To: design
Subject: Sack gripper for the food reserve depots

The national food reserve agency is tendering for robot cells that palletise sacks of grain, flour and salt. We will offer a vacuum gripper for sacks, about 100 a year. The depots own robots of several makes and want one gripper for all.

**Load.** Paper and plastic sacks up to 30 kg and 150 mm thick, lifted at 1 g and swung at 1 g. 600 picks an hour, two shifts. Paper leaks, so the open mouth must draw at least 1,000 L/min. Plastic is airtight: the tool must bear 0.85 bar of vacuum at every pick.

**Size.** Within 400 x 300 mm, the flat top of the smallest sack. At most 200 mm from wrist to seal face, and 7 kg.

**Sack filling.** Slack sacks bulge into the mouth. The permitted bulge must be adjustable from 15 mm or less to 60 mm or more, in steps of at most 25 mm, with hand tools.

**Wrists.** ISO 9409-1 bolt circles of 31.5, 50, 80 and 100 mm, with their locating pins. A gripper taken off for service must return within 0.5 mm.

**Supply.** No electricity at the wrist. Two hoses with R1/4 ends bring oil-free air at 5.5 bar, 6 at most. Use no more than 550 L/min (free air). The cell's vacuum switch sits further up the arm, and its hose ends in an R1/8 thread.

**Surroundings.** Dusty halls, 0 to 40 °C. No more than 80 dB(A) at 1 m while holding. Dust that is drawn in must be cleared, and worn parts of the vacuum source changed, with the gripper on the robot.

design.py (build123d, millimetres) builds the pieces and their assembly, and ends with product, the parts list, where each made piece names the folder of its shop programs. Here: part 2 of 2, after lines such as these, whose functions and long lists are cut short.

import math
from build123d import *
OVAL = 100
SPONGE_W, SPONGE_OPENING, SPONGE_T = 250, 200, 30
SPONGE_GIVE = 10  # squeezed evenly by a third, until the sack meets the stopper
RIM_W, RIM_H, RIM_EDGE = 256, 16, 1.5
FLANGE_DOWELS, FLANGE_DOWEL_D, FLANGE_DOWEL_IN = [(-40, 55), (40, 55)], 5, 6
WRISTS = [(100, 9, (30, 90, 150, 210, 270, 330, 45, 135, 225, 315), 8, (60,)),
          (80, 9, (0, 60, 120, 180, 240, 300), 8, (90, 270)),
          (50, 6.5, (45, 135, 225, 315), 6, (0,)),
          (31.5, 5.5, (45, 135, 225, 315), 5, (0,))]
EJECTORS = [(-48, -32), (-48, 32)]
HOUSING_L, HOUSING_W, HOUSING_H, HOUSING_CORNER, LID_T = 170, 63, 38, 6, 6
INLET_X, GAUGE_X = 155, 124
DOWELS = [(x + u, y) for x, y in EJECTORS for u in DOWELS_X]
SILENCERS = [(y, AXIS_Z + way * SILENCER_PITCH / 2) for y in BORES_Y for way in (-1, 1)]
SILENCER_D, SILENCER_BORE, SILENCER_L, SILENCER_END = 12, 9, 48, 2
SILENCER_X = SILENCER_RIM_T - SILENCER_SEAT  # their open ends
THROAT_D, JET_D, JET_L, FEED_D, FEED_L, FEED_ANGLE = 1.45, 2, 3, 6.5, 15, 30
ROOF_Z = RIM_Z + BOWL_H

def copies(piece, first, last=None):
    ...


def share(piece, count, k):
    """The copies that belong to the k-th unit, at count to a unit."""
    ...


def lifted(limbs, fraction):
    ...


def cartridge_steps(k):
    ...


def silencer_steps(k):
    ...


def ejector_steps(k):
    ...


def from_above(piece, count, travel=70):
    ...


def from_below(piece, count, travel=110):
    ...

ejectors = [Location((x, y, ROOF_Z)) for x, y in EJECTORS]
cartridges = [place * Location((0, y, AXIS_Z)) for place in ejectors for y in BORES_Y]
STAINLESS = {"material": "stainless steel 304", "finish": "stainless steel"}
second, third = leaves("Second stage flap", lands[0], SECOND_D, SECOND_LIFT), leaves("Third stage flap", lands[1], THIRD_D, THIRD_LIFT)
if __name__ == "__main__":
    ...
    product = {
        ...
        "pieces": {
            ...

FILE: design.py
            "Screen": {"bought": "stainless wire mesh filter disc, 40 across, 40 mesh", **STAINLESS},
            "Screen ring": {"bought": "single-turn spiral retaining ring (internal circlip) 40", "flexible": True, **STAINLESS},
            "Silencer ring": {"bought": "DIN 472 internal circlip 13", "flexible": True, **STAINLESS},
        },
        "bodies": {"gripper": ["Bowl-1"], "seal": ["Sponge-1"]},
        # Torques in N m: M6 bolts and post screws 5.2, stopper posts 4, stopper bolts 2.6 so that they undo first, M5 2, M4 0.5
        # Every screw and stud is set with medium thread locker, which is listed as no join
        "joins": [["Sponge-1", "Sponge ring-1", "glue"],  # double-sided tape
                  *[[f"Nozzle-{k + 1}", f"Diffuser tube-{k + 1}", "press"] for k in range(len(cartridges))],
                  *[[name, "Bowl-1", "press"] for name in copies("Dowel", 1, len(DOWELS))],
                  *[[name, "Base plate-1", "press"] for name in copies("Flange dowel", 1, len(FLANGE_DOWELS))],
                  *[[name, f"Ejector housing-{k + 1}", "press"] for k in range(2) for name in share("Insert", 2, k)]],  # knurled, and melted in
        # The tool has no driven axis. The stopper is set by changing its posts, and air lifts the eight flaps.
        # The sponge's stroke is that of its lower face, which the sack presses straight up; its taped face stays on the ring.
        "joints": [{"name": "sponge", "type": "slide", "on": "gripper", "moves": "seal", "at": [0, -(SPONGE_W + SPONGE_OPENING) / 4, SPONGE_T / 2],
                    "axis": [0, 0, 1], "range": [0, SPONGE_GIVE], "flexes": "Sponge-1"}],
        "limbs": second + third,
        "order": [
            *[cartridge_steps(k) for k in range(len(cartridges))],
            *[steps(k) for steps in (silencer_steps, ejector_steps) for k in range(len(ejectors))],
            {"put": ["Bowl-1"]},
            from_below("Screen", 2), from_below("Screen ring", 2), from_above("Port plug", 1), from_above("Dowel", 4),
            *[{"put": [f"@ejector {n}"], "from": [0, 0, 1], "travel": 50} for n in (1, 2)],
            from_above("Screw sleeve", 12), from_above("Inlet seal", 2), from_above("Gauge seal", 2), from_above("Ejector lid", 2),
            from_above("Ejector screw", 12), from_above("Gauge plug", 2),
            from_above("Cover", 1), from_above("Cover screw", 2),
            from_above("Post seal", 4), from_above("Flange post", 4), from_below("Post screw", 4),
            {"group": "base", "steps": [{"put": ["Base plate-1"]}, from_below("Flange dowel", 2, 15)]},
            {"put": ["@base"], "from": [0, 0, 1], "travel": 30}, from_above("Base bolt", 4),
            from_below("Column seal", 4), from_below("Long post", 4), from_below("Middle post", 4), from_below("Short post", 4),
            from_below("Stopper", 1), from_below("Stopper bolt", 4),
            {"group": "seal", "steps": [{"put": ["Sponge ring-1"]}, from_below("Sponge", 1, 40)]},
            {"put": ["@seal"], "from": [0, 0, -1], "travel": 60}, from_above("Rim bolt", 8),
            from_above("Flange plate", 1), from_above("Flange bolt", 4)],
        "show": [
            {"move": lifted(second + third, 1), "seconds": 1},  # air on, mouth open: all three stages draw
            {"move": {"sponge": SPONGE_GIVE / 2}, "seconds": 1.5},  # the sponge is pressed onto the sack
            {"move": {**lifted(third, 0), "sponge": SPONGE_GIVE}, "seconds": 1},  # the vacuum deepens and shuts the third stage
            {"move": lifted(second, 0), "seconds": 1},  # then the second; the first alone holds the sack
            {"move": {"sponge": 0}, "seconds": 1.5}],  # air off: the bowl vents through the first stage and lets go
        "tools": [{"on": "Sponge ring-1", "at": [0, 0, 0], "payload_kg": 30}],
        "carries": [{"on": ["Bowl-1"], "newtons": 300},
                    {"on": ["Stopper-1"], "newtons": 3400, "way": [0, 0, 1]}],  # an airtight sack at -85 kPa, spread over the plate
        "stands": False,
        "mounted": ["Flange plate-1"],
        "part_of": "palletising robot",
        "spec": {
            "size": [RIM_W + OVAL, RIM_W, None], "grams": 5600,
            "mates": [*[["Flange plate-1", f"PCD {circle}"] for circle, *_ in WRISTS],
                      ["Ejector lid-1", "G1/4"], ["Ejector lid-2", "G1/4"], ["Bowl-1", "G1/8"]],  # Rp threads of the same sizes
            # Supply: inlet, nozzle, three bores, duct, silencers. Drawn air: stopper, screen, suction chamber, flaps, gaps, the same bores.
            "flows": [{"of": "air", "bar": 5.5, "in": [x + INLET_X, y, ROOF_Z + HOUSING_H],
                       "out": [x + SILENCER_X - SILENCER_L / 2, y + v, ROOF_Z + z], "bore": THROAT_D}
                      for x, y in EJECTORS for v, z in SILENCERS[::2]],
            "loads": [{"in": "Bowl-1", "bar": 0.85},  # a vacuum, which presses from outside
                      *[{"in": name, "bar": 6} for name in copies("Ejector housing", 1, 2)],  # behind the nozzles only
                      {"on": "Bowl-1", "newtons": 600, "way": [0, 0, -1]},  # the sack, lifted at 1 g
                      {"on": "Sponge ring-1", "newtons": 300, "way": [1, 0, 0]}]},  # and swung at 1 g, through the sponge
    }
